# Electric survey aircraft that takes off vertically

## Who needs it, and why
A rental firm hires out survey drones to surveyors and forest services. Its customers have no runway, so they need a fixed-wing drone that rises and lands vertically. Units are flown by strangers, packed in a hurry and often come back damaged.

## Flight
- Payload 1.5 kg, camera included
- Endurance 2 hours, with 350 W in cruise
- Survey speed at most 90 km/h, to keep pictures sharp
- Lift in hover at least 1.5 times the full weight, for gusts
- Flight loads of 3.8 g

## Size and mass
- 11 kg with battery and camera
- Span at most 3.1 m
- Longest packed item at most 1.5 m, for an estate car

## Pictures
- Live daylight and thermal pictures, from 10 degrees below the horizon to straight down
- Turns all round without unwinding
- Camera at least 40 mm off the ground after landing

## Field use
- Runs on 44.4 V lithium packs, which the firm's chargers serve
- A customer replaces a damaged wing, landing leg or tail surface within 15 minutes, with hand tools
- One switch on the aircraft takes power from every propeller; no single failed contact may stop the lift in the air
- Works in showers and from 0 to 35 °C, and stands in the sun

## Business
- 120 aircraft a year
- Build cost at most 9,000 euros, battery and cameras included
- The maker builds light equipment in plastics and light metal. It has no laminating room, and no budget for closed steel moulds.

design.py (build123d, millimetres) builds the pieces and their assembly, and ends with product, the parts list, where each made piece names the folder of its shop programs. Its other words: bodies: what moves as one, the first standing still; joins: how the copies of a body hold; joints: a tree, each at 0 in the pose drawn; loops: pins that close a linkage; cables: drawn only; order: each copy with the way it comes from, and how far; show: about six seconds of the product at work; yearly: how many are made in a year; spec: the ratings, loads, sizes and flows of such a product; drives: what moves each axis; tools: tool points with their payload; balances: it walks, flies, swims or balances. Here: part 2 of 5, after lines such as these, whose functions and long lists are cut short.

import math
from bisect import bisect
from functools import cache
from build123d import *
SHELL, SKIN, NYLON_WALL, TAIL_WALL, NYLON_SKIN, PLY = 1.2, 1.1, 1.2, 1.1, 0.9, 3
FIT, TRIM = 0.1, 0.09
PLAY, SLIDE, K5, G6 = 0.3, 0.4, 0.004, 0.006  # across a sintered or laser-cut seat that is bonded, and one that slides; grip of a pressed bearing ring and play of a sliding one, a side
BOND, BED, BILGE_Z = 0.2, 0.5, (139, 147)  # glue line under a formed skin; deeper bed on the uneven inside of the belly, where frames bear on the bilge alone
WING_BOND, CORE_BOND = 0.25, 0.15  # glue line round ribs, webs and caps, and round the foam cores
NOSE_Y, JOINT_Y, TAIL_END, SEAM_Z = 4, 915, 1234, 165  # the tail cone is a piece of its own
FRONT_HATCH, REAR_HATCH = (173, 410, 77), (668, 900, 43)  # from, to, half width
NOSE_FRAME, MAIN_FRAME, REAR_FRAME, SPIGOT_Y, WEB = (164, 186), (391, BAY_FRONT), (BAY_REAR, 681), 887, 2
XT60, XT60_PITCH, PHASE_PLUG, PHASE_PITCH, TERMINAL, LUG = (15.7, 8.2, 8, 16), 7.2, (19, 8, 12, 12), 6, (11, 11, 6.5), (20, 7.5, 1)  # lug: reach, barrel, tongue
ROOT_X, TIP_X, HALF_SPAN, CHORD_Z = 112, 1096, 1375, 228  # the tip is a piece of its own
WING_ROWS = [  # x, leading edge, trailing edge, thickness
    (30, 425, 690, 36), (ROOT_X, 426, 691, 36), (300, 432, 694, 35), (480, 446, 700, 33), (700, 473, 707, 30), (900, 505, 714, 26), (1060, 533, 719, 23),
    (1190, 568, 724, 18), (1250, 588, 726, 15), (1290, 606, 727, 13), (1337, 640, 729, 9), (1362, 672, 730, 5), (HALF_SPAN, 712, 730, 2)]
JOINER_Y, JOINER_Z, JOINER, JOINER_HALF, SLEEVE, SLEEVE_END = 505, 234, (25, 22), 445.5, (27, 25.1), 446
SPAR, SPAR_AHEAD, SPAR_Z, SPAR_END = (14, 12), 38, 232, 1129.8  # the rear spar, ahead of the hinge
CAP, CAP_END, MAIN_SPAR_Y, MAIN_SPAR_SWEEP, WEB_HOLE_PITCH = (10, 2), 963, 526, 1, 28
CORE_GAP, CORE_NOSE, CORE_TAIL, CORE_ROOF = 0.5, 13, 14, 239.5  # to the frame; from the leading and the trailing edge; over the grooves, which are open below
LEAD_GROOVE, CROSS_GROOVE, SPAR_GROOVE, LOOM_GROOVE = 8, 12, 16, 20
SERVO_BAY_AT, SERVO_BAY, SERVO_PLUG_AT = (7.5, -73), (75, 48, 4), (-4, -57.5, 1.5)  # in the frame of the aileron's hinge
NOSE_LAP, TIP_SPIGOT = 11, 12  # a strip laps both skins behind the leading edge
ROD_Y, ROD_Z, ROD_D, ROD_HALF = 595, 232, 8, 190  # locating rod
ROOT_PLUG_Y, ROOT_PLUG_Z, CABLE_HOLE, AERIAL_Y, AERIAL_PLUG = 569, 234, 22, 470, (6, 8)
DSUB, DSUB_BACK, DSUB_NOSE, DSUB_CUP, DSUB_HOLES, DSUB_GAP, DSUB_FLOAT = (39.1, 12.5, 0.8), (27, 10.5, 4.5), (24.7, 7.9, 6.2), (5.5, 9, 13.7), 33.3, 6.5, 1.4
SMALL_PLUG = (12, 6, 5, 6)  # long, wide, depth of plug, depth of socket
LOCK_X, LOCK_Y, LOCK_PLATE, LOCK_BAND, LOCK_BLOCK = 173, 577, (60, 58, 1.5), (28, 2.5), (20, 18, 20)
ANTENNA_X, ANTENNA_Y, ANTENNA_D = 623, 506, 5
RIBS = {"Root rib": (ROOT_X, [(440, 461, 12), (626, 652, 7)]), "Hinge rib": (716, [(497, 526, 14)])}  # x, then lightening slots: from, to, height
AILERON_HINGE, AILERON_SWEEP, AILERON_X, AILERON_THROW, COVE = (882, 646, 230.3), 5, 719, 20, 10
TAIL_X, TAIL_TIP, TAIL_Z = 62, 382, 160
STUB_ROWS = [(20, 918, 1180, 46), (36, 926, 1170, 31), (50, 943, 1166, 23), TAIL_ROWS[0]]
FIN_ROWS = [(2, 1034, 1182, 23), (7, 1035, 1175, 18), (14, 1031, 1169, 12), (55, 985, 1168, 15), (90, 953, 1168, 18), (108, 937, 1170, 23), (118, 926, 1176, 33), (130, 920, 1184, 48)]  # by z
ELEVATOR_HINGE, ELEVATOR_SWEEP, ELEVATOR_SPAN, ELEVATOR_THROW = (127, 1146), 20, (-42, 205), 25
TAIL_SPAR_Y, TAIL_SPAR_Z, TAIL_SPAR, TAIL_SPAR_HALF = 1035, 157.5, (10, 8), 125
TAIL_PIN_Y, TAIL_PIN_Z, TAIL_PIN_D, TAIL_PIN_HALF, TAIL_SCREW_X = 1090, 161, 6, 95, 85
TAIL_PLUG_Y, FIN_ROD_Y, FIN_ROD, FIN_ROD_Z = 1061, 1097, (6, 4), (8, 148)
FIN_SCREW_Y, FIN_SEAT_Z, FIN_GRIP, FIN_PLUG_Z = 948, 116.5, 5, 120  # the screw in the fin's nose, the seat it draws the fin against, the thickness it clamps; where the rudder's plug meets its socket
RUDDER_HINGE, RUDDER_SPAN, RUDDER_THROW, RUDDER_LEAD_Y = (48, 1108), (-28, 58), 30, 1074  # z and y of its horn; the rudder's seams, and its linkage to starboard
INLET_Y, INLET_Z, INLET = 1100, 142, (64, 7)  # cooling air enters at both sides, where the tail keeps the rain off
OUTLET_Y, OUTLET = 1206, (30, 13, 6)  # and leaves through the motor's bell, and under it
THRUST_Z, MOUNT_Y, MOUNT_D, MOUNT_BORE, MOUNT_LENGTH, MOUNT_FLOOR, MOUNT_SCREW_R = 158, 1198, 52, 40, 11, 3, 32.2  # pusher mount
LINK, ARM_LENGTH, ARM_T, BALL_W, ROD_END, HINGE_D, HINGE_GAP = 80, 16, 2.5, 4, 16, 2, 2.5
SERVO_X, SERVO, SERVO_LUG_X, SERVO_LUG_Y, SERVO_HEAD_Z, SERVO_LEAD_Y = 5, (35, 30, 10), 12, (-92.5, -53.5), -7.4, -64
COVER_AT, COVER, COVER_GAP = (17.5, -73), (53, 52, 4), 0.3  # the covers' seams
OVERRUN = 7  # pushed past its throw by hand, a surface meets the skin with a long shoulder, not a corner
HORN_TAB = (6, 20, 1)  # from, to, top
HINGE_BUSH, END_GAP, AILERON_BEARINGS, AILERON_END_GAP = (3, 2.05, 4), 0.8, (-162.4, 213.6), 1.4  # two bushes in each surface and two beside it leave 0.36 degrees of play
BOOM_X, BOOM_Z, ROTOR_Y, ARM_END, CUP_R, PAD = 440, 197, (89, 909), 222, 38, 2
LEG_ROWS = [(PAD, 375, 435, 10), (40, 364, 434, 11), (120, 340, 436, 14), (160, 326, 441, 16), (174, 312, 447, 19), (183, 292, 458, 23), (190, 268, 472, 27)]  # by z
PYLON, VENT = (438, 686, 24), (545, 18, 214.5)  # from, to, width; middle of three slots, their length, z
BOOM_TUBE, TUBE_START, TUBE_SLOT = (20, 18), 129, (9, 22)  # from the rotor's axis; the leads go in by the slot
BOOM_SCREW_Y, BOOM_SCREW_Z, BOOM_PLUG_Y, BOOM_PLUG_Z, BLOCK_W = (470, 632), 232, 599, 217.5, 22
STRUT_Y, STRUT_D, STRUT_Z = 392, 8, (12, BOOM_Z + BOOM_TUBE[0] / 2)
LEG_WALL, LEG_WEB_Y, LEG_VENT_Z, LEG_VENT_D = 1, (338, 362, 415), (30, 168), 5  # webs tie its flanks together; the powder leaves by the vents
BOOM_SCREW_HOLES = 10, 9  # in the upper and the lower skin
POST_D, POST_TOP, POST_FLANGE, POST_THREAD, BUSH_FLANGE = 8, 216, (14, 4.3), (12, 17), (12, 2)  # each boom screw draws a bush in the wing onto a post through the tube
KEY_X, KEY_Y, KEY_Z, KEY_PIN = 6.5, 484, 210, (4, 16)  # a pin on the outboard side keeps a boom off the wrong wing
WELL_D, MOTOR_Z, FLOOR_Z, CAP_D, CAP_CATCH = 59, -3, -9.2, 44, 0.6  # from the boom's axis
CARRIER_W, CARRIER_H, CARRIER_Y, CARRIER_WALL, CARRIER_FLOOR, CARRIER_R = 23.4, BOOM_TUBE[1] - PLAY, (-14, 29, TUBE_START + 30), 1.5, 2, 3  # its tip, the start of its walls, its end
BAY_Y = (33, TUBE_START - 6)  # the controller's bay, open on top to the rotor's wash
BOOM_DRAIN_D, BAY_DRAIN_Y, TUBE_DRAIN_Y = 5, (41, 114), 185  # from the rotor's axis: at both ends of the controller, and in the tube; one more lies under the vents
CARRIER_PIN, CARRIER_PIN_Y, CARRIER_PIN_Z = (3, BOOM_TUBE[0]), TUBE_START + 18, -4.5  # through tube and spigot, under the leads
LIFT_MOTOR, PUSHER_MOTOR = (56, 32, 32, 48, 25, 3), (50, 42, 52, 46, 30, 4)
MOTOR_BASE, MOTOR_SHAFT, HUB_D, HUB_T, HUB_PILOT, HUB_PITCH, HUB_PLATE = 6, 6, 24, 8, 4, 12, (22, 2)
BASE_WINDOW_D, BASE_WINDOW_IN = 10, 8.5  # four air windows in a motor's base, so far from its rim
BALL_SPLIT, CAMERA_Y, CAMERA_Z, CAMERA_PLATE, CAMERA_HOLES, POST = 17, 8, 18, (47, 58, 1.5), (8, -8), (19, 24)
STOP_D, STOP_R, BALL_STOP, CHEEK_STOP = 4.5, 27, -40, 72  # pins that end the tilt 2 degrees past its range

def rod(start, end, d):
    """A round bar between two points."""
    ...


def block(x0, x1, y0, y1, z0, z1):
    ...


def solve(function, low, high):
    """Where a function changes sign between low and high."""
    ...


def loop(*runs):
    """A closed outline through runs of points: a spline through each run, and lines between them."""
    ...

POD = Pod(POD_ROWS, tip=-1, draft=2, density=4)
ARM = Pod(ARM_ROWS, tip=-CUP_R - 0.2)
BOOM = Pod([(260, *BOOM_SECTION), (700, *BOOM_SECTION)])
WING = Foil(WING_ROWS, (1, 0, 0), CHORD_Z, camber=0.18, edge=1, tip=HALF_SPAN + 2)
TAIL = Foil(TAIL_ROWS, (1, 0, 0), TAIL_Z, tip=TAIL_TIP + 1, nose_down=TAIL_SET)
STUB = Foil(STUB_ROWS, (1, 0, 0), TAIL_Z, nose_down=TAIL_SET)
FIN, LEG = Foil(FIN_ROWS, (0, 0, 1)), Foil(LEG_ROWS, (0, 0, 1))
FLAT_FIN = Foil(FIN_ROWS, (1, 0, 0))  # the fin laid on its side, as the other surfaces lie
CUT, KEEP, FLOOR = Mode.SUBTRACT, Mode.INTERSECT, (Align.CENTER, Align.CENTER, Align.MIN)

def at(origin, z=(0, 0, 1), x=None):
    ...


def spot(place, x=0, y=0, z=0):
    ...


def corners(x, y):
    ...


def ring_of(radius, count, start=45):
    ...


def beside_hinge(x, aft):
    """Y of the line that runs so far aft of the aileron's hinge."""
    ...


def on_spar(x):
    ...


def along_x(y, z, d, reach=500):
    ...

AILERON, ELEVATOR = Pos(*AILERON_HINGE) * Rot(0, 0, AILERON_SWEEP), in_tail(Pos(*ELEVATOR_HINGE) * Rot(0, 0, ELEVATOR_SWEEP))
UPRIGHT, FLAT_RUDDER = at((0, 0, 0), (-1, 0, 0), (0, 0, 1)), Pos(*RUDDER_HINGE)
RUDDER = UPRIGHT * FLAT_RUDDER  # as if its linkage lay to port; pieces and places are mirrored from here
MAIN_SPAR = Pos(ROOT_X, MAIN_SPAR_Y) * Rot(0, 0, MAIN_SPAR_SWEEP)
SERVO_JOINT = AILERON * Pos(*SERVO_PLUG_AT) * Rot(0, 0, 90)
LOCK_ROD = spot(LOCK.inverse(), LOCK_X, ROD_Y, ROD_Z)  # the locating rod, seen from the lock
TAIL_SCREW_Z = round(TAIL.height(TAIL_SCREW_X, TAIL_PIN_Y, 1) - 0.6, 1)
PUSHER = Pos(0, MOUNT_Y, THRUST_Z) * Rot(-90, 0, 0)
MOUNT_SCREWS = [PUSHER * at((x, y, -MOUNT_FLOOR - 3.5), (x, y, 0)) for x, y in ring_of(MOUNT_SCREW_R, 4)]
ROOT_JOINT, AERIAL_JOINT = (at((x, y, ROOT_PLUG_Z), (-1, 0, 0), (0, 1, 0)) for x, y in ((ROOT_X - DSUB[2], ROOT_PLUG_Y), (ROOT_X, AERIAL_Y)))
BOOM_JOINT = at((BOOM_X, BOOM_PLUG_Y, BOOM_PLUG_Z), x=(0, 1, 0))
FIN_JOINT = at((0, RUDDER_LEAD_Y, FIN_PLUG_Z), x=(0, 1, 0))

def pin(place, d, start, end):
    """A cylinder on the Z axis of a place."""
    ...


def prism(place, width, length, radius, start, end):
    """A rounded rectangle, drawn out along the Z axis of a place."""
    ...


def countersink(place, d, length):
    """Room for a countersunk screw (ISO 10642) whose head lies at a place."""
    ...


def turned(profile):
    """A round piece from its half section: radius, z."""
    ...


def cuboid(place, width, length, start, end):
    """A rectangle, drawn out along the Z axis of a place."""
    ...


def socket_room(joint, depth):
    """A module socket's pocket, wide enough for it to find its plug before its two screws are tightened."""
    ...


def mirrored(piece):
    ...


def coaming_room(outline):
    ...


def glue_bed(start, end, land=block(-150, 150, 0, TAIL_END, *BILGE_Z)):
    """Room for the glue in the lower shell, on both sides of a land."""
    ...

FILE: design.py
@cache
def make_port_root_fairing():
    with BuildPart() as seats:
        add([along_x(JOINER_Y, JOINER_Z, SLEEVE[0] + 3), along_x(ROD_Y, ROD_Z, ROD_D + 4)])
        add([cuboid(ROOT_JOINT, DSUB[0] + 4.5, DSUB[1] + 4.5, -1, 20), pin(AERIAL_JOINT, AERIAL_PLUG[0] + 3, 0, AERIAL_PLUG[1])])
        add(block(ROOT_X - 17, ROOT_X, 400, 700, 200, 260), mode=KEEP)
    with BuildPart() as fairing:
        add(WING.solid(WING_ROWS[0][0], ROOT_X))
        add(WING.solid(WING_ROWS[0][0] + 1, ROOT_X - WEB, NYLON_WALL).cut(seats.part), mode=CUT)
        add(POD.solid(410, 710, -BOND), mode=CUT)
        add([along_x(JOINER_Y, JOINER_Z, SLEEVE[0] + PLAY), along_x(ROD_Y, ROD_Z, ROD_D + PLAY)], mode=CUT)
        add([*socket_room(ROOT_JOINT, 20), pin(AERIAL_JOINT, AERIAL_PLUG[0] + PLAY, -1, 12)], mode=CUT)
    return fairing.part


def cross_tapped(d, half, hole_x, thread):
    """A rod along X, tapped across near each end."""
    with BuildPart() as bar:
        Cylinder(d / 2, 2 * half, rotation=(0, 90, 0))
        chamfer(bar.edges().filter_by(GeomType.CIRCLE), 0.5)
        with Locations((hole_x, 0), (-hole_x, 0)):
            Cylinder(thread / 2, 2 * d, mode=CUT)
    return bar.part


def make_locating_rod():
    return cross_tapped(ROD_D, ROD_HALF, LOCK_X, 4)


# ---------------------------------------------------------------- control surfaces
def bush_starts(ends, gap):
    """Along a hinge: a bush in the fixed part, one in each end of the surface, and one in the fixed part again."""
    return ends[0] - gap - HINGE_BUSH[2], ends[0], ends[1] - HINGE_BUSH[2], ends[1] + gap


def bush_seats(hinge, ends, gap):
    """Their seats, in the same order. The bushes are bonded while they sit on the hinge rod, which lines them up."""
    return [rod(spot(hinge, x - before), spot(hinge, x + HINGE_BUSH[2] + after), HINGE_BUSH[0] + 0.2)
            for x, (before, after) in zip(bush_starts(ends, gap), [(0, 0.5), (0.5, 0), (0, 0.5), (0.5, 0)])]


def control_surface(foil, hinge, start, end, throw, bearings=None):
    """The part of a foil behind a hinge, with a round nose that tucks under the skins, shoulders that stop on them, seats for two hinge bushes and a slot for the horn."""
    stop, slot = math.radians(throw + OVERRUN), (ARM_T + PLAY) / 2

    def outline(x, inset):
        def level(y, side):
            p = spot(hinge, x, y)
            return Vector(x, y, foil.height(p.X, p.Y, side) - p.Z - side * inset)

        chord = solve(lambda y: spot(hinge, x, y).Y - foil.row(spot(hinge, x, y).X)[1], 0, 100) - 0.01
        tail = solve(lambda y: (level(y, 1) - level(y, -1)).Z - 1.6, 5, chord) if inset else chord
        radius = min(level(0, 1).Z, -level(0, -1).Z) - 1.5
        shoulders = {side: 3 if inset else max((side * level(0, side).Z * math.sin(stop) - HINGE_GAP) / math.cos(stop), 0.5) for side in (1, -1)}
        upper, lower = ([level(y + (tail - y) * k / 4, side) for k in range(5)] for side, y in shoulders.items())
        nose = [Vector(x, -radius * math.sin(k * math.pi / 8), -radius * math.cos(k * math.pi / 8)) for k in range(9)]
        return loop(upper, lower[::-1], nose)

    def body(a, b, inset=0):
        return Solid.make_loft([outline(a + (b - a) * k / 7, inset) for k in range(8)])

    with BuildPart() as surface:
        add(body(start, end))
        add(body(start + 12, end - 12, NYLON_SKIN).cut(block(-4, 4, -20, HORN_TAB[1] + 3, -20, 20), block(end / 2, end / 2 + 1, -20, 20, -20, 20)), mode=CUT)
        add(rod((start, 0, 0), (end, 0, 0), HINGE_D + 0.3), mode=CUT)
        add(bush_seats(Pos(), bearings or (start, end), 0)[1:3], mode=CUT)
        add([rod((start, 8, 0), (start + 13, 8, 0), 4.2), rod((end - 13, 8, 0), (end, 8, 0), 4.2)], mode=CUT)  # vents
        add(block(-slot, slot, HORN_TAB[0] - PLAY / 2, HORN_TAB[1] + PLAY / 2, -20, HORN_TAB[2] + FIT), mode=CUT)
        add(block(-slot, slot, 0, HORN_TAB[0], -20, -4), mode=CUT)
    return surface.part.solid().moved(hinge)


def make_horn():
    start, end, top = HORN_TAB
    with BuildPart() as horn:
        with BuildSketch(Plane.YZ) as outline:
            Polygon((start, top), (start, -5), (-6, -ARM_LENGTH), (-0.5, -ARM_LENGTH - 5.5), (end, -3), (end, top), align=None)
            fillet(outline.vertices().sort_by(Axis.Y)[:2], 3)
            with Locations((0, -ARM_LENGTH)):
                Circle(1, mode=CUT)  # M2
        extrude(amount=ARM_T / 2, both=True)
    return horn.part


def servo_window(hinge, gap=0):
    return prism(hinge * Pos(*COVER_AT), COVER[0] + 2 * gap, COVER[1] + 2 * gap, COVER[2] + gap, -20, -2)


def lug_places(hinge):
    return [hinge * Pos(SERVO_LUG_X, y) for y in SERVO_LUG_Y]


def servo_bed(hinge):
    """Two posts for the servo's lugs and two ribs over its case, reaching up to the upper skin."""
    with BuildPart() as bed:
        for x in (SERVO_LUG_X, SERVO_X + SERVO[0] - 5):
            add(block(x - 1.5, x + 1.5, *SERVO_LUG_Y, SERVO[2] / 2, 25))
        for y in SERVO_LUG_Y:
            add(block(SERVO_LUG_X, SERVO_X + SERVO[0] - 3.5, y - 1.5, y + 1.5, SERVO[2] / 2, 25))
            add(rod((SERVO_LUG_X, y, 1), (SERVO_LUG_X, y, 25), 7.5))
    return bed.part.solid().moved(hinge)


def servo_cover(foil, hinge, start, end):
    """Flush with the lower skin. Its two screws clamp the servo's lugs, and its ribs the case."""
    with BuildPart() as ribs:
        add([pin(place, 7.5, -20, -1) for place in lug_places(hinge)])
        add([block(x - 0.6, x + 0.6, *SERVO_LUG_Y, -20, -SERVO[2] / 2).moved(hinge) for x in (SERVO_LUG_X, SERVO_X + SERVO[0] - 5)])
    with BuildPart() as cover:
        add(foil.solid(start, end))
        add(servo_window(hinge).fuse(*[pin(place, 7.5, -3, -1) for place in lug_places(hinge)]), mode=KEEP)
        add(foil.solid(start + 1, end - 1, NYLON_WALL).cut(ribs.part), mode=CUT)
        add(prism(hinge * Pos(0, -LINK), 4.5, 24, 2, -20, 0), mode=CUT)  # slot for the arm
        add([countersink(place * at((0, 0, SERVO_HEAD_Z), (0, 0, -1)), 2, 8) for place in lug_places(hinge)], mode=CUT)
    return cover.part


# ---------------------------------------------------------------- port wing
def aileron_notch():
    with BuildPart() as notch:
        with BuildSketch(Plane.XY.offset(CHORD_Z)) as outline:
            Polygon(*[(x, beside_hinge(x, -HINGE_GAP)) for x in (AILERON_X, TIP_X + 10)], (TIP_X + 10, 740), (AILERON_X, 740), align=None)
            fillet(outline.vertices().sort_by(Axis.Y)[0], 3)
        extrude(amount=30, both=True)
    return notch.part


SOCKET_WINDOW, LOCK_WINDOW, SKIN_HOLE = (DSUB[1] + 3, DSUB[0] + 4, 3), (LOCK_BLOCK[0] + 4, LOCK_BLOCK[1] + 4, 3), 6


@cache
def make_port_upper_skin():
    with BuildPart() as skin:
        add(WING.skin(ROOT_X, TIP_X, 1, SKIN))
        add(aileron_notch(), mode=CUT)
        add([pin(Pos(BOOM_X, y, CHORD_Z), BOOM_SCREW_HOLES[0], 0, 30) for y in BOOM_SCREW_Y], mode=CUT)
    return skin.part


@cache
def make_port_lower_skin():
    with BuildPart() as skin:
        add(WING.skin(ROOT_X, TIP_X, -1, SKIN))
        add([aileron_notch(), servo_window(AILERON, COVER_GAP)], mode=CUT)
        add([pin(Pos(BOOM_X, y, CHORD_Z), BOOM_SCREW_HOLES[1], -20, 0) for y in BOOM_SCREW_Y], mode=CUT)
        add(prism(Pos(BOOM_X, BOOM_PLUG_Y, CHORD_Z), *SOCKET_WINDOW, -20, 0), mode=CUT)
        add(prism(Pos(LOCK_X, ROD_Y, CHORD_Z), *LOCK_WINDOW, -20, 0), mode=CUT)
        add([pin(Pos(x, y, CHORD_Z), SKIN_HOLE, -20, 0) for x, y in ((ANTENNA_X, ANTENNA_Y), (BOOM_X + KEY_X, KEY_Y))], mode=CUT)
    return skin.part


INNER_BAY, OUTER_BAY = (ROOT_X + PLY, BOOM_X - BLOCK_W / 2), (BOOM_X + BLOCK_W / 2, AILERON_X - PLY)


def nose_strip(start, end, wall=NYLON_SKIN):
    """Behind the seam of the leading edge, bonded to both skins."""
    def outline(x):
        lead, trail, _ = WING.row(x)
        u = math.sqrt(NOSE_LAP / (trail - lead))
        return loop(WING.flank(x, -u, u, SKIN + BOND), WING.flank(x, u, -u, SKIN + BOND + wall))

    with BuildPart() as strip:
        add(Solid.make_loft([outline(start + PLAY + (end - start - 2 * PLAY) * k / 8) for k in range(9)]))
    return strip.part


def make_port_inner_nose_strip():
    return nose_strip(*INNER_BAY)


def make_port_middle_nose_strip():
    return nose_strip(*OUTER_BAY)


def make_port_outer_nose_strip():
    return nose_strip(*AILERON_BAY, NYLON_WALL)  # the longest


def on_line(line, x):
    """Y of a web's line at a station of the wing."""
    return spot(line, x - ROOT_X).Y


def under_skin(line, x, side, width):
    """How far up (1) or down (-1) a strip of that width on a web's line can reach."""
    return side * min(side * WING.height(x, on_line(line, x) + y, side, SKIN + WING_BOND) for y in (width / 2, -width / 2))


def mid_depth(line, x):
    return round((under_skin(line, x, 1, PLY) + under_skin(line, x, -1, PLY)) / 2, 1)


def edge_of(line, start, end, side, width, inset=0):
    """The edge of a web or cap, in the plane of its line."""
    count = round((end - start) / 50)
    stations = [start + FIT + (end - start - 2 * FIT) * k / count for k in range(count + 1)]
    return [(x - ROOT_X, under_skin(line, x, side, width) - side * inset) for x in stations]


def make_spar_cap(side):
    """A carbon strip, laid along the upper (1) or lower (-1) skin."""
    with BuildPart() as cap:
        with BuildSketch(Plane.XZ):
            outer, inner = (edge_of(MAIN_SPAR, ROOT_X, CAP_END, side, CAP[0], inset) for inset in (0, CAP[1]))
            Polygon(*outer, *reversed(inner), align=None)
        extrude(amount=CAP[0] / 2, both=True)
    return cap.part


def web(line, start, end, lightened=True):
    """Stands between the main spar's caps, and is halved into the ribs that it crosses."""
    width, inset = CAP[0], CAP[1] + FIT
    crossed = [x + PLY / 2 for x, _ in RIBS.values() if start <= x < end]
    with BuildPart() as part:
        with BuildSketch(Plane.XZ):
            Polygon(*edge_of(line, start, end, -1, width, inset), *reversed(edge_of(line, start, end, 1, width, inset)), align=None)
            for x in crossed:
                with Locations((x - ROOT_X, mid_depth(line, x) - 15)):
                    Rectangle(PLY + PLAY, 30, mode=CUT)
            for x in range(round(start) + 20, round(end) - 15, WEB_HOLE_PITCH):
                if lightened and all(abs(x - rib_x) > 14 for rib_x in crossed):
                    low, high = (under_skin(line, x, side, width) for side in (-1, 1))
                    with Locations((x - ROOT_X, (low + high) / 2)):
                        Circle(round((high - low - 2 * inset) / 2) / 2, mode=CUT)
        extrude(amount=PLY / 2, both=True)
    return part.part


def make_inner_spar_web():
    return web(MAIN_SPAR, ROOT_X, INNER_BAY[1], lightened=False)


def make_outer_spar_web():
    return web(MAIN_SPAR, OUTER_BAY[0], CAP_END)


def cap_notches(x):
    """Where the caps pass a rib or the boom block: the middle of each notch, which is 10 deep."""
    return [(on_line(MAIN_SPAR, x), under_skin(MAIN_SPAR, x, side, CAP[0]) + side * (5 - CAP[1] - 1.5 * FIT)) for side in (1, -1)]


def rib(name):
    x, slots = RIBS[name]
    middle = x + PLY / 2
    with BuildPart() as part:
        add(Solid.extrude(Face(WING.section(x + PLY, SKIN + WING_BOND)), (-PLY, 0, 0)).moved(Pos(-x, 0, 0)))
        with BuildSketch(Plane.YZ):
            with Locations((on_spar(middle).Y, SPAR_Z)):
                Circle(SPAR[0] / 2 + 0.25)
            for start, end, height in slots:
                y = (start + end) / 2
                with Locations((y, (WING.height(x, y, 1) + WING.height(x, y, -1)) / 2)):
                    SlotOverall(end - start, height)
            with Locations(*cap_notches(middle)):
                Rectangle(CAP[0] + PLAY, 10)
            with Locations((on_line(MAIN_SPAR, middle), mid_depth(MAIN_SPAR, middle) + 15)):
                Rectangle(PLY + PLAY, 30)
            if x == ROOT_X:
                with Locations((JOINER_Y, JOINER_Z)):
                    Circle((SLEEVE[0] + PLAY) / 2)
                with Locations((ROOT_PLUG_Y, ROOT_PLUG_Z)):
                    Rectangle(DSUB_BACK[0] + PLAY, DSUB_BACK[1] + PLAY)
                with Locations((AERIAL_Y, ROOT_PLUG_Z)):
                    Circle((AERIAL_PLUG[0] + PLAY) / 2)
                with Locations((ROD_Y, ROD_Z)):
                    Circle(ROD_D / 2 + 0.15)
            else:
                with Locations((beside_hinge(middle, SERVO_LEAD_Y), SPAR_Z)):
                    SlotOverall(SMALL_PLUG[0] + 6, SMALL_PLUG[1] + 3)  # the servo's lead passes with its socket
                with Locations((beside_hinge(middle, 0), AILERON_HINGE[2])):
                    Circle(HINGE_BUSH[0] / 2 + 0.2)
        extrude(amount=PLY, mode=CUT)
    return part.part


def make_root_rib():
    return rib("Root rib")


def make_hinge_rib():
    return rib("Hinge rib")


COVE_WEB = AILERON * Pos(0, -COVE - PLY / 2)


def make_cove_web():
    """Closes the wing ahead of the aileron."""
    stations = [(x, spot(COVE_WEB, x, PLY / 2)) for x in (-164, -73, 18, 109, 200)]
    with BuildPart() as web:
        with BuildSketch(Plane.XZ):
            lower, upper = ([(x, WING.height(p.X, p.Y, side, SKIN + BOND - 0.02) - p.Z) for x, p in stations] for side in (-1, 1))
            Polygon(*lower, *reversed(upper), align=None)
        extrude(amount=PLY / 2, both=True)
    return web.part


def behind_nose(x):
    return WING.row(x)[0] + CORE_NOSE


def before_sleeve(x):
    return JOINER_Y - SLEEVE[0] / 2 - CORE_GAP


def before_cap(x):
    return on_line(MAIN_SPAR, x) - CAP[0] / 2 - CORE_GAP


def behind_cap(x):
    return on_line(MAIN_SPAR, x) + CAP[0] / 2 + CORE_GAP


def before_cove(x):
    return beside_hinge(x, -COVE - PLY - CORE_GAP)


def before_tail(x):
    return WING.row(x)[1] - CORE_TAIL


def on_servo_lead(x):
    return x, beside_hinge(x, SERVO_LEAD_Y)


def spar_groove(start, end):
    """Its roof is round."""
    return SPAR_GROOVE, SPAR_Z + SPAR[0] / 2 + BOND, *[(x, on_spar(x).Y) for x in (start - SPAR_GROOVE, end + SPAR_GROOVE)]


ROOT_BAY, AILERON_BAY = (ROOT_X + DSUB[2] + DSUB_BACK[2], INNER_BAY[1]), (AILERON_X, TIP_X - TIP_SPIGOT)
CROSSING_X = INNER_BAY[1] - CROSS_GROOVE / 2 + 1  # here the servo's lead passes under the rear spar
CORES = {  # span, front edge, rear edge; grooves: width, roof, from, to
    "inner nose core": (INNER_BAY, behind_nose, before_sleeve, [(LEAD_GROOVE, CORE_ROOF, (ROOT_X - 5, AERIAL_Y), (BOOM_X, KEY_Y - 1.5))]),
    "inner core": (ROOT_BAY, behind_cap, before_tail, [
        spar_groove(*ROOT_BAY), (LOOM_GROOVE, CORE_ROOF, (ROOT_X - 10, ROOT_PLUG_Y - 2.5), (BOOM_X, BOOM_PLUG_Y)),
        *[(LOOM_GROOVE, CORE_ROOF, (ROOT_X - 10, y), (ROD_HALF, y)) for y in (ROD_Y - 14, ROD_Y + 1)],  # locating rod and lock
        (CROSS_GROOVE, CORE_ROOF, (CROSSING_X, MAIN_SPAR_Y), (CROSSING_X, BOOM_PLUG_Y))]),
    "middle nose core": (OUTER_BAY, behind_nose, before_cap, [(LEAD_GROOVE, CORE_ROOF, (BOOM_X, KEY_Y - 1), (ANTENNA_X, ANTENNA_Y))]),
    "middle core": (OUTER_BAY, behind_cap, before_tail, [spar_groove(*OUTER_BAY), (LEAD_GROOVE, CORE_ROOF, on_servo_lead(BOOM_X), on_servo_lead(AILERON_X + 5))]),
    "outer core": (AILERON_BAY, behind_nose, before_cove, [
        spar_groove(*AILERON_BAY), (LEAD_GROOVE, CORE_ROOF, on_servo_lead(AILERON_X - 5), on_servo_lead(AILERON_HINGE[0] - 15)),
        (CROSS_GROOVE, CHORD_Z + 25, *[(x, on_line(MAIN_SPAR, x)) for x in (AILERON_X - 10, CAP_END + 4)])])}  # right through, for the main spar


def core_outline(name):
    """Seen from above."""
    (start, end), front, rear, _ = CORES[name]
    stations = [start + CORE_GAP + (end - start - 2 * CORE_GAP) * k / 3 for k in range(4)]
    with BuildSketch() as outline:
        Polygon(*[(x, front(x)) for x in stations], *[(x, rear(x)) for x in (stations[-1], stations[0])], align=None)
    return outline.sketch


def groove(width, roof, start, end):
    """Open below, with round ends."""
    middle, way = (Vector(start) + Vector(end)) / 2, Vector(end) - Vector(start)
    spring = roof - width / 2 if width == SPAR_GROOVE else roof
    with BuildPart() as room:
        with BuildSketch(Plane((middle.X, middle.Y, spring), x_dir=way)):
            SlotCenterToCenter(way.length, width)
        extrude(amount=-50)
        if spring < roof:
            add(rod((*start, spring), (*end, spring), width))
    return room.part


@cache
def wing_core(name):
    """It goes down over spar and leads, and is bonded to both skins and to the spar with foaming glue."""
    (start, end), _, _, grooves = CORES[name]
    with BuildPart() as core:
        add(WING.solid(start, end, SKIN + CORE_BOND))
        extrude(core_outline(name), amount=300, mode=KEEP)
        add([groove(*sizes) for sizes in grooves], mode=CUT)
        if end > AILERON_HINGE[0]:
            add(prism(AILERON * Pos(*SERVO_BAY_AT), *SERVO_BAY, -30, 30), mode=CUT)
    return core.part


def make_port_inner_nose_core():
    return wing_core("inner nose core")


def make_port_inner_core():
    return wing_core("inner core")


def make_port_middle_nose_core():
    return wing_core("middle nose core")


def make_port_middle_core():
    return wing_core("middle core")


def make_port_outer_core():
    return wing_core("outer core")


@cache
def make_port_boom_block():
    """The hard point of the boom, threaded on sleeve and spar."""
    with BuildPart() as part:
        add(WING.solid(BOOM_X - BLOCK_W / 2, BOOM_X + BLOCK_W / 2, SKIN + BOND))
        add([along_x(JOINER_Y, JOINER_Z, SLEEVE[0] + PLAY, SLEEVE_END), along_x(JOINER_Y, JOINER_Z, JOINER[1] - 4)], mode=CUT)  # its shoulder stops the joiner
        add(rod(on_spar(ROOT_X), on_spar(TIP_X), SPAR[0] + PLAY), mode=CUT)
        with BuildSketch(Plane.YZ.offset(BOOM_X)):
            with Locations(*cap_notches(BOOM_X)):
                Rectangle(CAP[0] + 2 * PLAY, 10)
            with Locations((549, 233)):
                RectangleRounded(16, 16, 5)
            with Locations((BOOM_PLUG_Y, 232.5)):
                RectangleRounded(22, 11, 2)  # cables
            with Locations((KEY_Y, 237)):
                Circle(2.5)  # aerial lead
            with Locations((658, 229.6)):
                SlotOverall(22, 4)
        extrude(amount=BLOCK_W, both=True, mode=CUT)
        add(socket_room(BOOM_JOINT, DSUB_GAP + DSUB_CUP[1] + 1), mode=CUT)
        for y in BOOM_SCREW_Y:
            place = Pos(BOOM_X, y, BOOM_SCREW_Z - BUSH_FLANGE[1])
            add([pin(place, BUSH_FLANGE[0] + SLIDE, 0, 30), pin(place, POST_D + PLAY, -30, 0)], mode=CUT)
        add(pin(Pos(BOOM_X + KEY_X, KEY_Y, KEY_Z), KEY_PIN[0] + 1, 0, KEY_PIN[1] + 1), mode=CUT)
    return part.part


def make_wing_lock():
    """Bonded under the wing. The locating rod enters its block, and a screw through the band holds the rod."""
    width, length, thick = LOCK_PLATE
    with BuildPart() as lock:
        Box(width, length, thick, align=(Align.CENTER, Align.CENTER, Align.MAX))
        add(block(-width / 2, width / 2, length / 2 - LOCK_BAND[0], length / 2, -thick - LOCK_BAND[1], 0))
        add(prism(Pos(0, LOCK_ROD.Y), *LOCK_BLOCK[:2], 2, 0, LOCK_BLOCK[2]))
        add(along_x(LOCK_ROD.Y, LOCK_ROD.Z, ROD_D + 0.1), mode=CUT)
        add(countersink(at((0, LOCK_ROD.Y, -thick - LOCK_BAND[1]), (0, 0, -1)), 4, LOCK_ROD.Z + thick + LOCK_BAND[1]), mode=CUT)
    return lock.part


@cache
def make_port_wing_tip():
    """The aileron's hinge rod goes in, and comes out, through its end."""
    spigot_x = TIP_X - TIP_SPIGOT
    hinge_socket = rod(spot(AILERON, 200), spot(AILERON, 227), 7)
    with BuildPart() as tip:
        add(WING.solid(TIP_X, HALF_SPAN))
        add(Solid.extrude(Face(WING.section(TIP_X, SKIN + BOND)), on_spar(spigot_x) - on_spar(TIP_X)).cut(block(-500, 500, -COVE, 200, -30, 30).moved(AILERON)))
        ribs = [block(x, x + 1, 600, 680, 200, 260) for x in (1170, 1250)]
        add(WING.solid(TIP_X + 2.5, 1345, NYLON_SKIN).cut(hinge_socket, rod(on_spar(TIP_X), on_spar(SPAR_END + 2), SPAR[0] + 2.6), *ribs), mode=CUT)
        add(prism(at((TIP_X, 580, 232.2), (1, 0, 0), (0, 1, 0)), 54, 12, 5, -15, 5), mode=CUT)
        add([rod(on_spar(spigot_x - 2), on_spar(SPAR_END + 0.5), SPAR[0] + PLAY), rod(spot(AILERON, 200), spot(AILERON, 500), HINGE_D + PLAY)], mode=CUT)
        add(bush_seats(AILERON, AILERON_BEARINGS, AILERON_END_GAP)[3], mode=CUT)
    return tip.part


@cache
def make_port_aileron():
    with BuildPart() as aileron:
        add(control_surface(WING, AILERON, -165, 220, AILERON_THROW, AILERON_BEARINGS))
        add(block(AILERON_X + 1, TIP_X - 1, 600, 740, 200, 260), mode=KEEP)
        add(block(-170, -159, -12, 5, -20, 20).cut(along_x(0, 0, 15)).moved(AILERON), mode=CUT)  # the shoulders clear the round corner of the notch
    return aileron.part


@cache
def make_port_servo_seat():
    """It holds the loom's socket beside the servo, mouth down, under the cover."""
    with BuildPart() as seat:
        add(servo_bed(AILERON))
        add(cuboid(SERVO_JOINT, SMALL_PLUG[0] + 3, SMALL_PLUG[1] + 3, 0, 25))
        add([block(SERVO_PLUG_AT[0] + 3.5, SERVO_LUG_X, y - 1.5, y + 1.5, SERVO[2] / 2, 25).moved(AILERON) for y in (SERVO_PLUG_AT[1] - 5.5, SERVO_LUG_Y[1])])
        add(WING.solid(870, 945, SKIN + BOND), mode=KEEP)
        add(block(SERVO_PLUG_AT[0] - 6, SERVO_X + SERVO[0] - 8, -LINK - 20, 0, 6, 25).moved(AILERON).cut(WING.solid(870, 945, SKIN + BED)), mode=CUT)  # bed of glue beside its outer rib
        add([pin(place, 3, 0, 6) for place in lug_places(AILERON)], mode=CUT)
        add([cuboid(SERVO_JOINT, SMALL_PLUG[0] + PLAY, SMALL_PLUG[1] + PLAY, 0, SMALL_PLUG[3]), cuboid(SERVO_JOINT * Pos(0, 2), 6, SMALL_PLUG[1] + 2, 0, 25)], mode=CUT)  # the socket bears on a shoulder; its wires lie in the slot
    return seat.part


@cache
def make_port_wing_servo_cover():
    return servo_cover(WING, AILERON, 865, 950)


# ---------------------------------------------------------------- tail
def tail_socket(grow):
    return block(-TAIL_X - 7, TAIL_X + 7, TAIL_PLUG_Y - SMALL_PLUG[0] / 2 - grow, TAIL_PLUG_Y + SMALL_PLUG[0] / 2 + grow, TAIL_Z - SMALL_PLUG[1] / 2 - grow, TAIL_Z + SMALL_PLUG[1] / 2 + grow)


def cove(hinge, span, first, last):
    """Room for the round nose of a surface, from one radius to another."""
    return Solid.make_cone(first, last, span[1] - span[0] + 2 * END_GAP, Plane(hinge * at((span[0] - END_GAP, 0, 0), (1, 0, 0), (0, 1, 0))))

def make_tail_cone():
    """Its spigot is bonded between the shells; it carries the tail's stubs, the fin and the pusher."""
    stub, stub_room = STUB.solid(STUB_ROWS[0][0], TAIL_X), STUB.solid(STUB_ROWS[0][0] + 1, TAIL_X - WEB, TAIL_WALL)
    seat = -MOUNT_LENGTH
    with BuildPart() as bosses:
        add([along_x(TAIL_SPAR_Y, TAIL_SPAR_Z, TAIL_SPAR[0] + 3), along_x(TAIL_PIN_Y, TAIL_PIN_Z, TAIL_PIN_D + 3)])
        add(tail_socket(1.5).cut(block(SMALL_PLUG[3] - TAIL_X, TAIL_X - SMALL_PLUG[3], 0, TAIL_END, 0, 300)))
        add(pin(Pos(0, FIN_ROD_Y), FIN_ROD[0] + 4, 100, TAIL_PIN_Z + 3))  # the tail pin's boss steadies its top
    with BuildPart() as room:
        add([POD.solid(JOINT_Y + 8, MOUNT_Y + seat - 2, TAIL_WALL), stub_room, stub_room.mirror(Plane.YZ)])
        add(bosses.part, mode=CUT)
    with BuildPart() as cone:
        add([POD.solid(JOINT_Y, TAIL_END), stub, stub.mirror(Plane.YZ)])
        add(POD.solid(SPIGOT_Y, JOINT_Y + 4, SHELL + BOND).cut(glue_bed(SPIGOT_Y - 1, JOINT_Y + 5)))
        add([room.part, POD.solid(MOUNT_Y + 2, TAIL_END - 3, NYLON_WALL)], mode=CUT)
        add(POD.solid(SPIGOT_Y - 1, JOINT_Y + 10, SHELL + BED + NYLON_WALL), mode=CUT)
        add([pin(Pos(0, FIN_SCREW_Y), 10, FIN_SEAT_Z, FIN_SEAT_Z + 9), cuboid(FIN_JOINT, SMALL_PLUG[0] + 3, SMALL_PLUG[1] + 3, 0, SMALL_PLUG[3])])
        add([pin(PUSHER, MOUNT_D + SLIDE, seat, 60), pin(PUSHER, MOUNT_D - 5, seat - 5, 0), coaming_room(REAR_HATCH)], mode=CUT)
        add([countersink(place, 3, 9) for place in MOUNT_SCREWS], mode=CUT)
        add([along_x(TAIL_SPAR_Y, TAIL_SPAR_Z, TAIL_SPAR[0] + PLAY), along_x(TAIL_PIN_Y, TAIL_PIN_Z, TAIL_PIN_D + PLAY), tail_socket(PLAY / 2)], mode=CUT)
        add([pin(Pos(0, FIN_ROD_Y), FIN_ROD[0] + SLIDE, 100, FIN_ROD_Z[1]), pin(Pos(0, FIN_SCREW_Y), 4, 100, FIN_SEAT_Z + 7.5)], mode=CUT)
        add(cuboid(FIN_JOINT, SMALL_PLUG[0] + PLAY, SMALL_PLUG[1] + PLAY, -10, 10), mode=CUT)
        add([prism(at((x, INLET_Y, INLET_Z), (1, 0, 0), (0, 1, 0)), *INLET, 3.4, -15, 15) for x in (35, -35)], mode=CUT)
        add(prism(Pos(0, OUTLET_Y), *OUTLET, 120, THRUST_Z), mode=CUT)
    return cone.part


@cache
def make_port_stabiliser():
    start, end = ELEVATOR_SPAN
    screw = Pos(TAIL_SCREW_X, TAIL_PIN_Y, TAIL_SCREW_Z)
    with BuildPart() as solid_parts:
        add(block(-200, end + 12, -9, 200, -20, 20).moved(ELEVATOR))
        add([along_x(TAIL_SPAR_Y, TAIL_SPAR_Z, TAIL_SPAR[0] + 3, TAIL_SPAR_HALF + 3), along_x(TAIL_PIN_Y, TAIL_PIN_Z, TAIL_PIN_D + 3, TAIL_PIN_HALF + 3)])
        add([pin(screw, 10, -25, 5), tail_socket(1.5).moved(Pos(-1, 0, 0)), servo_bed(ELEVATOR)])
        add([block(x, x + 1, y, 0, -20, 20).moved(ELEVATOR) for x, y in ((47, -88), (92, -74), (140, -60))])  # ribs
        add(block(TAIL_SPAR_HALF - 7, TAIL_SPAR_HALF - 3, TAIL_SPAR_Y - 22, TAIL_SPAR_Y + 22, 140, 180))  # bears the end of the spar
    with BuildPart() as panel:
        add(TAIL.solid(TAIL_X, TAIL_TIP))
        add(TAIL.solid(TAIL_X + WEB, 350, TAIL_WALL).cut(solid_parts.part), mode=CUT)
        add(block(start - END_GAP, end + END_GAP, -HINGE_GAP, 100, -20, 20).moved(ELEVATOR), mode=CUT)
        add([cove(ELEVATOR, ELEVATOR_SPAN, 5.4, 3.3), *bush_seats(ELEVATOR, ELEVATOR_SPAN, END_GAP)[::3]], mode=CUT)
        add([servo_window(ELEVATOR, COVER_GAP), *[pin(place, 3, 0, 5.8) for place in lug_places(ELEVATOR)]], mode=CUT)
        add([along_x(TAIL_SPAR_Y, TAIL_SPAR_Z, TAIL_SPAR[0] + SLIDE, TAIL_SPAR_HALF + 1), tail_socket(PLAY / 2)], mode=CUT)
        add(along_x(TAIL_PIN_Y, TAIL_PIN_Z - PLAY / 2, TAIL_PIN_D + SLIDE, TAIL_PIN_HALF + 1), mode=CUT)  # the screw draws its roof down on the pin
        add([countersink(screw, 3, 13.5), rod(spot(ELEVATOR, -75), spot(ELEVATOR, end + 10), HINGE_D + PLAY)], mode=CUT)
    return panel.part


@cache
def make_port_elevator():
    with BuildPart() as elevator:
        add(control_surface(TAIL, ELEVATOR, *ELEVATOR_SPAN, ELEVATOR_THROW))
    return elevator.part


@cache
def make_port_tail_servo_cover():
    return servo_cover(TAIL, ELEVATOR, 125, 215)


def make_fin():
    """Its foot stands fast under the rudder, whose hinge rod goes in from below. Its rod slides into the tail cone, and one screw through its nose holds it there."""
    top, mast, screw, (start, end) = FIN_ROWS[-1][0], Pos(0, FIN_ROD_Y), Pos(0, FIN_SCREW_Y), RUDDER_SPAN
    with BuildPart() as solid_parts:
        add([pin(mast, FIN_ROD[0] + 2.6, 0, top), block(-30, 30, FIN_ROD_Y, TAIL_END, 0, top), servo_bed(RUDDER)])
    with BuildPart() as fin:
        add(FIN.solid(PAD, top))
        add(FIN.solid(PAD + 3, top - 1, 1).cut(solid_parts.part).cut(POD.solid(900, 1200, -FIT - NYLON_WALL), pin(screw, 10, 0, top),
                                                                     cuboid(FIN_JOINT, SMALL_PLUG[0] + 3, SMALL_PLUG[1] + 3, -SMALL_PLUG[2], 10)), mode=CUT)
        add(POD.solid(900, 1200, -FIT), mode=CUT)
        add([pin(mast, FIN_ROD[0] + PLAY, FIN_ROD_Z[0], top), cuboid(FIN_JOINT, SMALL_PLUG[0] + PLAY, SMALL_PLUG[1] + PLAY, -10, 10)], mode=CUT)
        add([pin(screw, 10 + SLIDE, FIN_SEAT_Z, top), pin(screw, 3.4, 0, top), pin(screw, 6.2, 0, FIN_SEAT_Z - FIN_GRIP)], mode=CUT)
        add(block(start - END_GAP, end + END_GAP, -HINGE_GAP, 100, -20, 20).moved(RUDDER), mode=CUT)
        add([cove(RUDDER, RUDDER_SPAN, 4.3, 5.3), *bush_seats(RUDDER, RUDDER_SPAN, END_GAP)[::3], rod(spot(RUDDER, -50), spot(RUDDER, end + 8.5), HINGE_D + PLAY)], mode=CUT)
        add([servo_window(RUDDER, COVER_GAP), *[pin(place, 3, 0, 5.8) for place in lug_places(RUDDER)]], mode=CUT)
    return mirrored(fin.part)


def make_rudder():
    return mirrored(control_surface(FLAT_FIN, FLAT_RUDDER, *RUDDER_SPAN, RUDDER_THROW).moved(UPRIGHT))


def make_rudder_servo_cover():
    return mirrored(servo_cover(FLAT_FIN, FLAT_RUDDER, 30, 100).moved(UPRIGHT))


def foot_pad(foil):
    """The rounded outline of a foot, cut short where its trailing edge grows thin."""
    with BuildPart() as pad:
        add(Solid.extrude(Face(loop(foil.flank(PAD, 0, 0.96), foil.flank(PAD, -0.96, 0))), (0, 0, -PAD)))
    return pad.part


def make_fin_pad():
    return foot_pad(FIN)


def make_tail_pin():
    return cross_tapped(TAIL_PIN_D, TAIL_PIN_HALF, TAIL_SCREW_X, 3)


MOUNT_PROFILE = [(6, 0), (MOUNT_D / 2, 0), (MOUNT_D / 2, 0.5 - MOUNT_LENGTH), (MOUNT_D / 2 - 0.5, -MOUNT_LENGTH), (MOUNT_BORE / 2, -MOUNT_LENGTH), (MOUNT_BORE / 2, -MOUNT_FLOOR), (6, -MOUNT_FLOOR)]
MOUNT_WINDOW_R, MOUNT_WINDOW_D = PUSHER_MOTOR[3] / 2 - BASE_WINDOW_IN, BASE_WINDOW_D  # in line with those of the motor's base
MOUNT_SLOT = PHASE_PLUG[1] + 1  # joins the middle hole and one window, so that the motor's plug passes; a slit bush then goes round the wires


def make_pusher_mount():
    with BuildPart() as mount:
        add(turned(MOUNT_PROFILE))
        with Locations(*ring_of(PUSHER_MOTOR[4] / 2, 4)):
            Hole(2.25)
        with Locations(*ring_of(MOUNT_WINDOW_R, 4, 0)):
            Hole(MOUNT_WINDOW_D / 2)  # air and phase wires
        add(block(0, MOUNT_WINDOW_R, -MOUNT_SLOT / 2, MOUNT_SLOT / 2, -MOUNT_FLOOR, 0), mode=CUT)
        add([pin(PUSHER.inverse() * place, 3, -15, 0) for place in MOUNT_SCREWS], mode=CUT)  # M3
    return mount.part


# ---------------------------------------------------------------- booms
CARRIER_HOLES = [(0, 0, 12), (0, LIFT_MOTOR[3] / 2 - BASE_WINDOW_IN, BASE_WINDOW_D), *[(x, y, 3.4) for x, y in ring_of(LIFT_MOTOR[4] / 2, 4)]]  # shaft, air, screws
CARRIER_BAY = CARRIER_W - 2 * CARRIER_WALL
ESC_Z = CARRIER_FLOOR - CARRIER_H / 2
POST_PROFILE = [(0, -POST_FLANGE[1]), (POST_FLANGE[0] / 2, -POST_FLANGE[1]), (POST_FLANGE[0] / 2, 0), (POST_D / 2, 0),
                *[(r, POST_TOP - BOOM_Z + BOOM_TUBE[0] / 2 - z) for r, z in ((POST_D / 2, 0.5), (POST_D / 2 - 0.5, 0), (0, 0))]]
BOOM_BUSH_PROFILE = [(2.65, 0), (BUSH_FLANGE[0] / 2, 0), (BUSH_FLANGE[0] / 2, -BUSH_FLANGE[1]), (POST_D / 2, -BUSH_FLANGE[1]),
                     *[(r, POST_TOP - BOOM_SCREW_Z + z) for r, z in ((POST_D / 2, 0.6), (POST_D / 2 - 0.6, 0), (2.65, 0))]]


def square_bar(side, radius, start, end, z=0):
    """Along the boom."""
    return prism(at((0, 0, z), (0, 1, 0), (1, 0, 0)), side, side, radius, start, end)


def tube_seat(start, end, z=0):
    return square_bar(BOOM_TUBE[0] + PLAY, 1.2, start, end, z)


def make_rotor_arm():
    """One end of a boom: a fairing that slides over carrier and tube, with the cup that the motor is sunk in.
    The rotor's wash enters by the controller's bay and round the bell, passes under the motor's base and leaves through its windings."""
    mouth, groove = CAP_D / 2, CAP_D / 2 + CAP_CATCH + 0.4
    half, high = (CARRIER_W + PLAY) / 2, (CARRIER_H + PLAY) / 2
    with BuildPart() as solid_parts:
        add([pin(Pos(), WELL_D + 2 * NYLON_WALL, FLOOR_Z - 1.5, 30), pin(Pos(), CAP_D + 5, -30, 0)])
        add(block(-30, 30, BAY_Y[1] - 2, TUBE_START + 6, -30, 30))
    with BuildPart() as arm:
        add(ARM.solid(-CUP_R, ARM_END))
        add(ARM.solid(-34, ARM_END - 14, NYLON_WALL).cut(solid_parts.part), mode=CUT)
        add([pin(Pos(), WELL_D, FLOOR_Z, 30), turned([(0, FLOOR_Z), (groove, FLOOR_Z), (groove, FLOOR_Z - 1.8), (mouth, FLOOR_Z - 2.8), (mouth, -30), (0, -30)])], mode=CUT)
        add(along_x(0, -13.8, 3, mouth + 3), mode=CUT)  # drains the hollow round the well
        add([block(-half, half, 0, ARM_END, -high, high), tube_seat(TUBE_START, ARM_END)], mode=CUT)
        add(prism(Pos(0, sum(BAY_Y) / 2), CARRIER_BAY + SLIDE, BAY_Y[1] - BAY_Y[0], CARRIER_R, 0, 30), mode=CUT)
        add([pin(Pos(0, y), BOOM_DRAIN_D, -30, 0) for y in (*BAY_DRAIN_Y, TUBE_DRAIN_Y)], mode=CUT)
    return arm.part


def make_cup_cap():
    """Snaps in over the motor's screws. Its hole drains the cup, and takes a hook that pulls it off its ramps. Its seam"""
    r, barb, top = (CAP_D - SLIDE) / 2, CAP_D / 2 + CAP_CATCH, FLOOR_Z - 0.1
    with BuildPart() as cap:
        add(ARM.solid(-30, 30))
        add(pin(Pos(), 2 * r, -30, -16.2), mode=KEEP)
        with BuildSketch(Plane.XZ):
            Polygon((r - 0.9, -16.5), (r - 0.1, -16.5), (r - 0.1, top - 2.8), (barb, top - 1.9), (barb, top - 1.6), (r - 0.1, top), (r - 0.9, top), align=None)
        hook = revolve(axis=Axis.Z, revolution_arc=20, mode=Mode.PRIVATE)
        add([hook.rotate(Axis.Z, 90 * k - 10) for k in range(4)])
        add(pin(Pos(), 2, -30, 0), mode=CUT)
    return cap.part


def carrier_outline():
    """A tongue and a bay, then a spigot that fits the tube."""
    tip, _, end = CARRIER_Y
    side = [(CARRIER_W / 2, tip), (CARRIER_W / 2, TUBE_START - CARRIER_R - 0.5), (CARRIER_H / 2, TUBE_START), (CARRIER_H / 2, end - 1), (CARRIER_H / 2 - 0.6, end)]
    with BuildSketch() as outline:
        Polygon(*side, *[(-x, y) for x, y in reversed(side)], align=None)
        fillet([v for v in outline.vertices() if abs(v.Y - TUBE_START) < 0.01], CARRIER_R + 1)
        fillet(outline.vertices().sort_by(Axis.Y)[:2], 2)
    return outline.sketch


def make_motor_carrier():
    """Anodised, then bonded and pinned into the end of the square tube, which sets the rotor upright. The motor is screwed to its tongue, metal on metal, and the controller lies in its bay."""
    tip, walls, end = CARRIER_Y
    top = CARRIER_H / 2
    with BuildPart() as carrier:
        extrude(carrier_outline(), amount=top, both=True)
        add([block(-20, 20, tip, walls, MOTOR_Z, top), block(-CARRIER_BAY / 2, CARRIER_BAY / 2, walls, BAY_Y[0] + CARRIER_R, MOTOR_Z, top)], mode=CUT)
        add(prism(Pos(0, sum(BAY_Y) / 2), CARRIER_BAY, BAY_Y[1] - BAY_Y[0], CARRIER_R, ESC_Z, top), mode=CUT)
        add(block(CARRIER_FLOOR - top, top - CARRIER_FLOOR, BAY_Y[1] - CARRIER_R, end, ESC_Z, top), mode=CUT)  # leads
        add([pin(Pos(x, y), d, -top, MOTOR_Z) for x, y, d in CARRIER_HOLES], mode=CUT)
        add([pin(Pos(0, y), BOOM_DRAIN_D, -top, ESC_Z) for y in BAY_DRAIN_Y], mode=CUT)
        add(along_x(CARRIER_PIN_Y, CARRIER_PIN_Z, CARRIER_PIN[0] + FIT), mode=CUT)
    return carrier.part


def make_boom_post():
    """Goes up through the tube, which rests on its flange; its foot is flush and painted over."""
    top = POST_PROFILE[-1][1]
    with BuildPart() as post:
        add(turned(POST_PROFILE))
        add([pin(Pos(), 5, top - POST_THREAD[0], top), pin(Pos(), 4.2, top - POST_THREAD[1], top)], mode=CUT)  # M5
    return post.part


def make_boom_bush():
    """Takes the whole pull of a boom screw, so that no nylon is clamped. Its end stands out of the wing and centres the saddle."""
    return turned(BOOM_BUSH_PROFILE)


def make_saddle():
    """The middle of a boom: the tube runs right through it, and its pylon follows the wing. Its origin is on the floor under the boom's axis."""
    front, rear, axis = ROTOR_Y[0] + ARM_END, ROTOR_Y[1] - ARM_END, Pos(0, 0, BOOM_Z)
    wing = Solid.extrude(Face(WING.section(BOOM_X - PYLON[2] / 2, -0.05)), (60, 0, 0)).moved(Pos(PYLON[2] / 2 - BOOM_X - 30, 0, 0))
    with BuildPart() as saddle:
        add(BOOM.solid(front, rear).moved(axis))
        add(prism(Pos(0, (PYLON[0] + PYLON[1]) / 2), PYLON[2], PYLON[1] - PYLON[0], PYLON[2] / 2 - 0.5, BOOM_Z, CHORD_Z - 1))
        add(wing, mode=CUT)
        hollows = ((front + 12, STRUT_Y - 15), (STRUT_Y + 15, BOOM_SCREW_Y[0] - 18), (KEY_Y + 8, BOOM_PLUG_Y - 24), (BOOM_SCREW_Y[1] + 12, rear - 12))
        add([BOOM.solid(a, b, NYLON_WALL).moved(axis) for a, b in hollows], mode=CUT)
        add(tube_seat(front, rear, BOOM_Z), mode=CUT)
        add([prism(Pos(0, 535), 19, 80, 3, BOOM_Z, 240), prism(Pos(0, 662), 18, 34, 7, 213, 240)], mode=CUT)
        joint = Pos(-BOOM_X, 0, 0) * BOOM_JOINT
        add([cuboid(joint, DSUB[0] + PLAY, DSUB[1] + PLAY, -DSUB[2], 10), cuboid(joint, DSUB_BACK[0] + PLAY, DSUB_BACK[1] + PLAY, -20, 0)], mode=CUT)
        add([prism(at((0, VENT[0] + k * (VENT[1] + 4), VENT[2]), (1, 0, 0), (0, 1, 0)), VENT[1], 2.5, 1.2, -20, 20) for k in (-1, 0, 1)], mode=CUT)
        for y in BOOM_SCREW_Y:
            add([pin(Pos(0, y), POST_D + PLAY, BOOM_Z, 240), pin(Pos(0, y), POST_FLANGE[0] + PLAY, 170, BOOM_Z)], mode=CUT)
        add([pin(Pos(x, KEY_Y, KEY_Z), KEY_PIN[0] + 0.2, 0, 20) for x in (KEY_X, -KEY_X)], mode=CUT)  # the key pin goes in the outboard one
        add([pin(Pos(0, STRUT_Y), STRUT_D + PLAY, 170, STRUT_Z[1]), pin(Pos(0, VENT[0]), BOOM_DRAIN_D, 170, BOOM_Z)], mode=CUT)
    return saddle.part


def make_leg():
    """A fairing that slides up the strut, and is bonded to it and to the saddle."""
    top, axis, seat = LEG_ROWS[-1][0], Pos(0, 0, BOOM_Z), STRUT_D + PLAY
    with BuildPart() as webs:
        add([cuboid(Pos(0, y), 40, LEG_WALL, 0, top) for y in LEG_WEB_Y])
        add(cuboid(Pos(0, STRUT_Y), 40, seat + 2 * LEG_WALL, 0, top))
        add([rod((0, 0, z), (0, TAIL_END, z), LEG_VENT_D) for z in LEG_VENT_Z], mode=CUT)
    with BuildPart() as leg:
        add(LEG.solid(PAD, top))
        add(LEG.solid(PAD + 3, top - 1, LEG_WALL).cut(BOOM.solid(260, 480, -FIT - NYLON_WALL).moved(axis)).cut(*webs.solids()), mode=CUT)
        add(BOOM.solid(260, 480, -FIT).moved(axis), mode=CUT)
        add(pin(Pos(0, STRUT_Y), seat, STRUT_Z[0] - 0.5, top), mode=CUT)
    return leg.part


def make_leg_pad():
    return foot_pad(LEG)


def make_hub_plate():
    with BuildPart() as plate:
        with BuildSketch():
            Circle(HUB_PLATE[0] / 2)
            with Locations((HUB_PITCH / 2, 0), (-HUB_PITCH / 2, 0)):
                Circle(1.7, mode=CUT)
        extrude(amount=HUB_PLATE[1])
    return plate.part


# ---------------------------------------------------------------- gimbal
def on_x(x):
    """On the tilt axis, facing outward."""
    return at((x, 0, 0), (math.copysign(1, x), 0, 0), (0, 1, 0))


def globe(radius, x0, x1):
    """The slice of a sphere between two planes across the tilt axis."""
    return Solid.make_sphere(radius, Plane.YZ.rotated((90, 0, 0))) & block(x0, x1, -60, 60, -60, 60)


def post_places():
    return [at((x, CAMERA_Y, z), (0, 1, 0)) for x, z in corners(*POST)]


def stop_pin(angle, x0, x1):
    """One of the tilt's hard stops, so many degrees round from straight down."""
    y, z = STOP_R * math.sin(math.radians(angle)), -STOP_R * math.cos(math.radians(angle))
    return rod((x0, y, z), (x1, y, z), STOP_D)
